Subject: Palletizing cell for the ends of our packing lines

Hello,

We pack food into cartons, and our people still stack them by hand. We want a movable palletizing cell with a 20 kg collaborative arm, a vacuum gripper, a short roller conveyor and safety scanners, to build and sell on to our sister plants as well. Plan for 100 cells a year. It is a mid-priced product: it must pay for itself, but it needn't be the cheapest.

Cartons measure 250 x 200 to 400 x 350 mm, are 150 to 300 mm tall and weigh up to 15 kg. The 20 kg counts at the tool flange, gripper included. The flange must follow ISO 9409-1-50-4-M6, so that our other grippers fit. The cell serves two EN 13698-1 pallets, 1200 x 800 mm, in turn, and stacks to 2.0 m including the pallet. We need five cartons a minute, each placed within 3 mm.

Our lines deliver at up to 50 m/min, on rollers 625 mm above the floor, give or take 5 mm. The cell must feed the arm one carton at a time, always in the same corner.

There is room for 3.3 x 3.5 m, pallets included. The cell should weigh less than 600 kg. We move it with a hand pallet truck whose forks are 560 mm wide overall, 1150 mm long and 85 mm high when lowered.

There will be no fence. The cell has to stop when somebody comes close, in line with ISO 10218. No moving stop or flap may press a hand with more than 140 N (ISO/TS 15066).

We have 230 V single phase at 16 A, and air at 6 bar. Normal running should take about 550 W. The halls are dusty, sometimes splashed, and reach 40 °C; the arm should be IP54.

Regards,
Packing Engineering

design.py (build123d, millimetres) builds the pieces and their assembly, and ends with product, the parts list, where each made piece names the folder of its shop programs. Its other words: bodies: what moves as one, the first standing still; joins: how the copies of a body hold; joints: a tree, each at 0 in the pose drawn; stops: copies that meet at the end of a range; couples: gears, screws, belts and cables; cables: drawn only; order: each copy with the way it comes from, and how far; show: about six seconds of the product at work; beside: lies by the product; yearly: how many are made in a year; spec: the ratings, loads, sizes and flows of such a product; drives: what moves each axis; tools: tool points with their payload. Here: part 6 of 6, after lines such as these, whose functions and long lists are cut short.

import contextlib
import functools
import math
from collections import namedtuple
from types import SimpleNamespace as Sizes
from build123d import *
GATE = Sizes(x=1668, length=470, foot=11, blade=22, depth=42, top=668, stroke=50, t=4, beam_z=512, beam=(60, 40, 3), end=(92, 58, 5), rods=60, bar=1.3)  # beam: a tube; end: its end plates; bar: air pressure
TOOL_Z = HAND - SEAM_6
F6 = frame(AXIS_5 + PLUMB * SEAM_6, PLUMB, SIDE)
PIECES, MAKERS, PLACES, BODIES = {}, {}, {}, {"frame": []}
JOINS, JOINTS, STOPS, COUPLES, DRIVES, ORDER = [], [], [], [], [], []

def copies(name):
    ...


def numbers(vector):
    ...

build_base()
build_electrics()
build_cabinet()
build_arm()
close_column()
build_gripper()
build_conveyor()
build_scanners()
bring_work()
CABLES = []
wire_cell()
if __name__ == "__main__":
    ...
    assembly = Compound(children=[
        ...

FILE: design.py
        *copies("Output bearing 45 outer ring"),  # Output bearing 45 outer ring
        *copies("Output bearing 45 inner ring"),  # Output bearing 45 inner ring
        *copies("Spline carrier 45"),  # Spline carrier 45
        *copies("Torque sensor 45"),  # Torque sensor 45
        *copies("Dowel 5x16"),  # Dowel 5x16
        *copies("Sensor seal 45"),  # Sensor seal 45
        *copies("Gauge strip 45"),  # Gauge strip 45
        *copies("Output flange 45"),  # Output flange 45
        *copies("Flexspline 45x120"),  # Flexspline 45x120
        *copies("Cap screw M12x20"),  # Cap screw M12x20
        *copies("Circular spline 45x120"),  # Circular spline 45x120
        *copies("Cap screw M8x35"),  # Cap screw M8x35
        *copies("Cable shaft 45"),  # Cable shaft 45
        *copies("Diamond pin 5x12"),  # Diamond pin 5x12
        *copies("Drive case 45"),  # Drive case 45
        *copies("Wave washer 45"),  # Wave washer 45
        *copies("Ball bearing 40 outer ring"),  # Ball bearing 40 outer ring
        *copies("Ball bearing 40 inner ring"),  # Ball bearing 40 inner ring
        *copies("Stator 45"),  # Stator 45
        *copies("End winding 45"),  # End winding 45
        *copies("Rotor shaft 45"),  # Rotor shaft 45
        *copies("Rotor 45"),  # Rotor 45
        *copies("End shield 45"),  # End shield 45
        *copies("Lead sleeve 45"),  # Lead sleeve 45
        *copies("Cap screw M4x16"),  # Cap screw M4x16
        *copies("Brake disc 45"),  # Brake disc 45
        *copies("Brake body 45"),  # Brake body 45
        *copies("Cap screw M3x25"),  # Cap screw M3x25
        *copies("Circlip 38"),  # Circlip 38
        *copies("Motor encoder 45"),  # Motor encoder 45
        *copies("Set screw M3x4"),  # Set screw M3x4
        *copies("Standoff 25"),  # Standoff 25
        *copies("Rotor seal 45"),  # Rotor seal 45
        *copies("Wave generator 45x120"),  # Wave generator 45x120
        *copies("Tube seal 45"),  # Tube seal 45
        *copies("Encoder reader 45"),  # Encoder reader 45
        *copies("Output encoder 45"),  # Output encoder 45
        *copies("Board spacer"),  # Board spacer
        *copies("Large driver board"),  # Large driver board
        *copies("Power transistor"),  # Power transistor
        *copies("Cap screw M3x16"),  # Cap screw M3x16
        *copies("Cap screw M6x40"),  # Cap screw M6x40
        *copies("Shaft seal 45"),  # Shaft seal 45
        *copies("Heat sink"),  # Heat sink
        *copies("Thermal pad"),  # Thermal pad
        *copies("Cap screw M4x35"),  # Cap screw M4x35
        *copies("Shoulder"),  # Shoulder
        *copies("Countersunk screw M6x20"),  # Countersunk screw M6x20
        *copies("Band 200"),  # Band 200
        *copies("Hose union"),  # Hose union
        *copies("Upper arm housing"),  # Upper arm housing
        *copies("Flexspline 45x160"),  # Flexspline 45x160
        *copies("Circular spline 45x160"),  # Circular spline 45x160
        *copies("Wave generator 45x160"),  # Wave generator 45x160
        *copies("Upper arm tube"),  # Upper arm tube
        *copies("Countersunk screw M6x12"),  # Countersunk screw M6x12
        *copies("Band 132"),  # Band 132
        *copies("Elbow housing"),  # Elbow housing
        *copies("Output bearing 32 outer ring"),  # Output bearing 32 outer ring
        *copies("Output bearing 32 inner ring"),  # Output bearing 32 inner ring
        *copies("Spline carrier 32"),  # Spline carrier 32
        *copies("Torque sensor 32"),  # Torque sensor 32
        *copies("Dowel 4x12"),  # Dowel 4x12
        *copies("Sensor seal 32"),  # Sensor seal 32
        *copies("Gauge strip 32"),  # Gauge strip 32
        *copies("Output flange 32"),  # Output flange 32
        *copies("Cap screw M6x25"),  # Cap screw M6x25
        *copies("Flexspline 32x160"),  # Flexspline 32x160
        *copies("Cap screw M8x16"),  # Cap screw M8x16
        *copies("Circular spline 32x160"),  # Circular spline 32x160
        *copies("Cap screw M5x25"),  # Cap screw M5x25
        *copies("Cable tube 32"),  # Cable tube 32
        *copies("Drive case 32"),  # Drive case 32
        *copies("Wave washer 32"),  # Wave washer 32
        *copies("Ball bearing 30 outer ring"),  # Ball bearing 30 outer ring
        *copies("Ball bearing 30 inner ring"),  # Ball bearing 30 inner ring
        *copies("Stator 32"),  # Stator 32
        *copies("End winding 32"),  # End winding 32
        *copies("Rotor shaft 32"),  # Rotor shaft 32
        *copies("Rotor 32"),  # Rotor 32
        *copies("End shield 32"),  # End shield 32
        *copies("Lead sleeve 32"),  # Lead sleeve 32
        *copies("Brake disc 32"),  # Brake disc 32
        *copies("Brake body 32"),  # Brake body 32
        *copies("Cap screw M3x20"),  # Cap screw M3x20
        *copies("Circlip 28"),  # Circlip 28
        *copies("Motor encoder 32"),  # Motor encoder 32
        *copies("Standoff 20"),  # Standoff 20
        *copies("Rotor seal 32"),  # Rotor seal 32
        *copies("Wave generator 32x160"),  # Wave generator 32x160
        *copies("Tube seal 32"),  # Tube seal 32
        *copies("Encoder reader 32"),  # Encoder reader 32
        *copies("Output encoder 32"),  # Output encoder 32
        *copies("Heat sink 32"),  # Heat sink 32
        *copies("Thermal pad 32"),  # Thermal pad 32
        *copies("Cap screw M3x30"),  # Cap screw M3x30
        *copies("Cap screw M5x35"),  # Cap screw M5x35
        *copies("Shaft seal 32"),  # Shaft seal 32
        *copies("Roll housing"),  # Roll housing
        *copies("Output bearing 25 outer ring"),  # Output bearing 25 outer ring
        *copies("Output bearing 25 inner ring"),  # Output bearing 25 inner ring
        *copies("Spline carrier 25"),  # Spline carrier 25
        *copies("Torque sensor 25"),  # Torque sensor 25
        *copies("Dowel 3x10"),  # Dowel 3x10
        *copies("Sensor seal 25"),  # Sensor seal 25
        *copies("Gauge strip 25"),  # Gauge strip 25
        *copies("Output flange 25"),  # Output flange 25
        *copies("Cap screw M5x20"),  # Cap screw M5x20
        *copies("Flexspline 25x100"),  # Flexspline 25x100
        *copies("Cap screw M6x12"),  # Cap screw M6x12
        *copies("Circular spline 25x100"),  # Circular spline 25x100
        *copies("Cap screw M4x20"),  # Cap screw M4x20
        *copies("Cable tube 25"),  # Cable tube 25
        *copies("Diamond pin 4x10"),  # Diamond pin 4x10
        *copies("Drive case 25"),  # Drive case 25
        *copies("Wave washer 25"),  # Wave washer 25
        *copies("Ball bearing 20 outer ring"),  # Ball bearing 20 outer ring
        *copies("Ball bearing 20 inner ring"),  # Ball bearing 20 inner ring
        *copies("Stator 25"),  # Stator 25
        *copies("End winding 25"),  # End winding 25
        *copies("Rotor shaft 25"),  # Rotor shaft 25
        *copies("Rotor 25"),  # Rotor 25
        *copies("End shield 25"),  # End shield 25
        *copies("Lead sleeve 25"),  # Lead sleeve 25
        *copies("Brake disc 25"),  # Brake disc 25
        *copies("Brake body 25"),  # Brake body 25
        *copies("Circlip 19"),  # Circlip 19
        *copies("Motor encoder 25"),  # Motor encoder 25
        *copies("Rotor seal 25"),  # Rotor seal 25
        *copies("Wave generator 25x100"),  # Wave generator 25x100
        *copies("Tube seal 25"),  # Tube seal 25
        *copies("Encoder reader 25"),  # Encoder reader 25
        *copies("Output encoder 25"),  # Output encoder 25
        *copies("Heat sink 25"),  # Heat sink 25
        *copies("Thermal pad 25"),  # Thermal pad 25
        *copies("Small driver board"),  # Small driver board
        *copies("Cap screw M4x30"),  # Cap screw M4x30
        *copies("Shaft seal 25"),  # Shaft seal 25
        *copies("Countersunk screw M5x16"),  # Countersunk screw M5x16
        *copies("Band 146"),  # Band 146
        *copies("Forearm"),  # Forearm
        *copies("Countersunk screw M4x12"),  # Countersunk screw M4x12
        *copies("Band 126"),  # Band 126
        *copies("Wrist housing"),  # Wrist housing
        *copies("Hand housing"),  # Hand housing
        *copies("Output bearing 17 outer ring"),  # Output bearing 17 outer ring
        *copies("Output bearing 17 inner ring"),  # Output bearing 17 inner ring
        *copies("Spline carrier 17"),  # Spline carrier 17
        *copies("Torque sensor 17"),  # Torque sensor 17
        *copies("Dowel 2x8"),  # Dowel 2x8
        *copies("Sensor seal 17"),  # Sensor seal 17
        *copies("Gauge strip 17"),  # Gauge strip 17
        *copies("Output flange 17"),  # Output flange 17
        *copies("Flexspline 17x100"),  # Flexspline 17x100
        *copies("Cap screw M4x10"),  # Cap screw M4x10
        *copies("Circular spline 17x100"),  # Circular spline 17x100
        *copies("Cap screw M3x12"),  # Cap screw M3x12
        *copies("Cable tube 17"),  # Cable tube 17
        *copies("Diamond pin 3x8"),  # Diamond pin 3x8
        *copies("Drive case 17"),  # Drive case 17
        *copies("Wave washer 17"),  # Wave washer 17
        *copies("Ball bearing 17 outer ring"),  # Ball bearing 17 outer ring
        *copies("Ball bearing 17 inner ring"),  # Ball bearing 17 inner ring
        *copies("Stator 17"),  # Stator 17
        *copies("End winding 17"),  # End winding 17
        *copies("Rotor shaft 17"),  # Rotor shaft 17
        *copies("Rotor 17"),  # Rotor 17
        *copies("End shield 17"),  # End shield 17
        *copies("Lead sleeve 17"),  # Lead sleeve 17
        *copies("Brake disc 17"),  # Brake disc 17
        *copies("Brake body 17"),  # Brake body 17
        *copies("Circlip 16"),  # Circlip 16
        *copies("Motor encoder 17"),  # Motor encoder 17
        *copies("Rotor seal 17"),  # Rotor seal 17
        *copies("Wave generator 17x100"),  # Wave generator 17x100
        *copies("Tube seal 17"),  # Tube seal 17
        *copies("Encoder reader 17"),  # Encoder reader 17
        *copies("Output encoder 17"),  # Output encoder 17
        *copies("Shaft seal 17"),  # Shaft seal 17
        *copies("Band 115"),  # Band 115
        *copies("Tool housing"),  # Tool housing
        *copies("Tool flange"),  # Tool flange
        *copies("Cap screw M5x16"),  # Cap screw M5x16
        *copies("Tool module"),  # Tool module
        *copies("Cap screw M3x10"),  # Cap screw M3x10
        *copies("Swivel"),  # Swivel
        *copies("Tool socket"),  # Tool socket
        *copies("Air union"),  # Air union
        *copies("Countersunk screw M3x10"),  # Countersunk screw M3x10
        *copies("Band 85"),  # Band 85
        *copies("Dowel 6x12"),  # Dowel 6x12
        *copies("Upper arm gasket"),  # Upper arm gasket
        *copies("Upper arm cap"),  # Upper arm cap
        *copies("Elbow gasket"),  # Elbow gasket
        *copies("Elbow cap"),  # Elbow cap
        *copies("Roll gasket"),  # Roll gasket
        *copies("Roll cap"),  # Roll cap
        *copies("Wrist gasket"),  # Wrist gasket
        *copies("Wrist cap"),  # Wrist cap
        *copies("Hand gasket"),  # Hand gasket
        *copies("Hand cap"),  # Hand cap
        *copies("Shoulder plug"),  # Shoulder plug
        *copies("Shoulder gasket"),  # Shoulder gasket
        *copies("Light ring"),  # Light ring
        *copies("Light strip"),  # Light strip
        *copies("Shoulder lid"),  # Shoulder lid
        *copies("Countersunk screw M3x16"),  # Countersunk screw M3x16
        *copies("Foot cap"),  # Foot cap
        *copies("Base socket"),  # Base socket
        *copies("Ring nut M32"),  # Ring nut M32
        *copies("Base union"),  # Base union
        *copies("Ring nut M12"),  # Ring nut M12
        *copies("Washer M10"),  # Washer M10
        *copies("Cap screw M10x30"),  # Cap screw M10x30
        *copies("Arm plug"),  # Arm plug
        *copies("Column cover"),  # Column cover
        *copies("Tool adapter"),  # Tool adapter
        *copies("Manifold"),  # Manifold
        *copies("Screw plug"),  # Screw plug
        *copies("Straight fitting"),  # Straight fitting
        *copies("Ejector"),  # Ejector
        *copies("Vacuum switch"),  # Vacuum switch
        *copies("Gripper plate"),  # Gripper plate
        *copies("Cap screw M4x40"),  # Cap screw M4x40
        *copies("Cup holder"),  # Cup holder
        *copies("Cup knob"),  # Cup knob
        *copies("Elbow fitting"),  # Elbow fitting
        *copies("Cup lip"),  # Cup lip
        *copies("Cup bellows"),  # Cup bellows
        *copies("Cap screw M6x100"),  # Cap screw M6x100
        *copies("Tool plug"),  # Tool plug
        *copies("Side frame near"),  # Side frame near
        *copies("Clinch nut M6"),  # Clinch nut M6
        *copies("Roller axle"),  # Roller axle
        *copies("Roller"),  # Roller
        *copies("Motor roller axle"),  # Motor roller axle
        *copies("Motor roller"),  # Motor roller
        *copies("Idler axle"),  # Idler axle
        *copies("Idler"),  # Idler
        *copies("Round belt"),  # Round belt
        *copies("Short roller 310 axle"),  # Short roller 310 axle
        *copies("Short roller 310"),  # Short roller 310
        *copies("Short roller 78 axle"),  # Short roller 78 axle
        *copies("Short roller 78"),  # Short roller 78
        *copies("End stop"),  # End stop
        *copies("Stop lug"),  # Stop lug
        *copies("Gate beam"),  # Gate beam
        *copies("Gate beam end"),  # Gate beam end
        *copies("Gate lug"),  # Gate lug
        *copies("Sensor tab"),  # Sensor tab
        *copies("Gate cylinder"),  # Gate cylinder
        *copies("Gate rod"),  # Gate rod
        *copies("Cap screw M5x12"),  # Cap screw M5x12
        *copies("Guide bush"),  # Guide bush
        *copies("Cap screw M4x12"),  # Cap screw M4x12
        *copies("Button screw M5x8"),  # Button screw M5x8
        *copies("Gate"),  # Gate
        *copies("Gate buffer"),  # Gate buffer
        *copies("Grommet 10x4"),  # Grommet 10x4
        *copies("Guide rod"),  # Guide rod
        *copies("Cap screw M8x20"),  # Cap screw M8x20
        *copies("Coupling screw"),  # Coupling screw
        *copies("Side frame far"),  # Side frame far
        *copies("Grommet 20x2.5"),  # Grommet 20x2.5
        *copies("Guide near"),  # Guide near
        *copies("Guide far"),  # Guide far
        *copies("Carton sensor"),  # Carton sensor
        *copies("Leg brace"),  # Leg brace
        *copies("Leg"),  # Leg
        *copies("Nut bar"),  # Nut bar
        *copies("Button screw M6x12"),  # Button screw M6x12
        *copies("Leg head"),  # Leg head
        *copies("Leg shoe"),  # Leg shoe
        *copies("Button screw M6x10"),  # Button screw M6x10
        *copies("Frame cover"),  # Frame cover
        *copies("Lead plug"),  # Lead plug
        *copies("Cap screw M6x10"),  # Cap screw M6x10
        *copies("Outrigger flange"),  # Outrigger flange
        *copies("Outrigger"),  # Outrigger
        *copies("Scanner stand near"),  # Scanner stand near
        *copies("Grommet 16x3"),  # Grommet 16x3
        *copies("Grommet 16x4"),  # Grommet 16x4
        *copies("Scanner stand far"),  # Scanner stand far
        *copies("Scanner guard"),  # Scanner guard
        *copies("Scanner hood"),  # Scanner hood
        *copies("Scanner body"),  # Scanner body
        *copies("Scanner plug"),  # Scanner plug
        *copies("Scanner head"),  # Scanner head
        *copies("Pallet"),  # Pallet
        *copies("Small carton"),  # Small carton
        *copies("Carton"),  # Carton
    ])

product = {
    "name": "Palletizing cell with a 20 kg collaborative arm",
    "yearly": 100,
    "pieces": PIECES,
    "bodies": BODIES,
    "joins": JOINS,
    "joints": JOINTS,

    "stops": STOPS,
    "couples": COUPLES,
    "drives": DRIVES,
    "tools": [{"on": "Tool flange-1", "at": numbers((F6 * Pos(0, 0, TOOL_Z)).position), "payload_kg": 20}],
    # Rails
    #   230 V, 16 A: mains cord, terminals, main switch in the door, breaker; on to the 24 V supply, and through two contactors to the arm controller's power stage
    #   48 V, 45 A and 80 A peak: from the arm controller up the column to the arm plug, and from the base socket from board to board as far as axis 3, on cores of 6 mm2 and 60 A plugs (J1, J2)
    #   48 V, 30 A: behind blade fuse F1 and socket J7 of a large board, on cores of 4 mm2 and 30 A plugs; from axis 3 to the three wrist axes, which take 27 A at their ratings, and 58 A for a second at their peaks
    #     the tool module, from axis 6, and the light strip, from J7 of axis 2, have thinner leads, each with a 2 A fuse in its plug
    #   RESCUE, 48 V, 3 A: from the release unit's battery, through the arm controller and the bus; behind diode D7 it feeds logic and brakes (HOLD), never a bridge
    #   12 V, 0.6 A and twice 3.3 V, 0.2 A: made on each driver board (U5; U6 and U10) for gate drivers, and for each channel's controller, encoder head and gauges
    #   24 V, 1 A: made by the tool module, short-circuit proof; through tool socket and plug to the vacuum switch and the ejector's release valve
    #   24 V, 10 A: rail supply, always on, on 1.5 mm2 to the branch breakers: safety controller 2 A, PC with screen 3 A, signal module with vacuum valve, lamps and sensors 2 A,
    #     safety relay 6 A, release unit 1 A, the arm controller's logic 2 A, fan 1 A
    #   24 V, 6 A, switched: from its branch breaker through the safety relay; the only supply of roller driver, gate valve and dump valve
    #   air, 6 bar: regulator on the rear panel, vacuum valve, base union, a 4 mm hose with a union in each link, the swivel of axis 6, the air union, and on to the ejector
    #   air, 1.3 bar: from the regulator through the dump valve and the gate valve to the gate cylinder
    # Each axis, on its own driver board
    #   motor: three half bridges (Q1 to Q6), socket J3 (60 A lasting on the large board and 15 A on the small one, twice that for seconds), orange lead
    #   brake: switches Q7 and Q8 in series, J4, black lead, applied without current
    #   encoder heads and turn counter: two SPI ports, J5, grey lead; the two torque bridges: amplifiers U8 and U12, J6, grey lead through the cable tube
    #   U1 drives; U9 watches position, speed and torque on its own head and bridge, and reports by its own transceiver. Either takes the torque off and drops the brake
    # Stops: safety controller, two channels, yellow leads
    #   emergency stop: all eight drives. The safety relay cuts rollers and gate and vents the cylinder at once; the arm ramps down, and after 0.5 s the SAFE line cuts the gate drivers and the contactors drop the 48 V and the brakes
    #   scanners: a protective stop. The safety relay opens, and the arm halts under power and is watched at rest by both channels; if they differ, an emergency stop follows. A pallet's field is muted while the arm stacks the other
    #   after either, only the blue button resets. The vacuum stays on, and the ejector's non-return valve keeps it for a while if the air fails
    #   release, with the contactors open or the mains off: the far white button puts RESCUE on for a minute, and a joint then lifts its brake only while it is pushed and turns slowly, so one person moves the arm by hand
    # Cell
    #   other buttons, domes, pallet sensors, carton sensors, valves: signal module, grey leads; the feeding line, which brings cartons over the idlers: conveyor socket
    #   motor roller: roller driver, black lead; fan: its branch breaker; screen: PC; earth: terminals, earth block, and a yellow lead to the stud of each panel, deck and conveyor
    "cables": CABLES,
    "beside": ["Pallet-1", "Pallet-2"],
    "order": ORDER,
    "show": [{"move": {"axis 2": 55, "axis 3": -38, "axis 5": -17, "conveyor": -120, "gate": -GATE.stroke}, "seconds": 1.2},
             {"move": {"axis 1": 92, "axis 4": 30, "axis 5": -30, "gate": 0}, "seconds": 1.2},
             {"move": {"axis 1": 124.5, "axis 2": 4.9, "axis 3": 21.9, "axis 4": 0, "axis 5": -26.8, "axis 6": -20.5}, "seconds": 1.4},
             {"move": {"axis 1": 124.5, "axis 2": -18.8, "axis 3": 44.5, "axis 5": -25.7, "axis 6": -20.5}, "seconds": 1.4},
             {"light": True, "seconds": 0.6}],
    "spec": {"grams": 470000 + 30000, "volts": 230, "watts": 550, "mates": [["Tool flange-1", "PCD 50"]]},
}
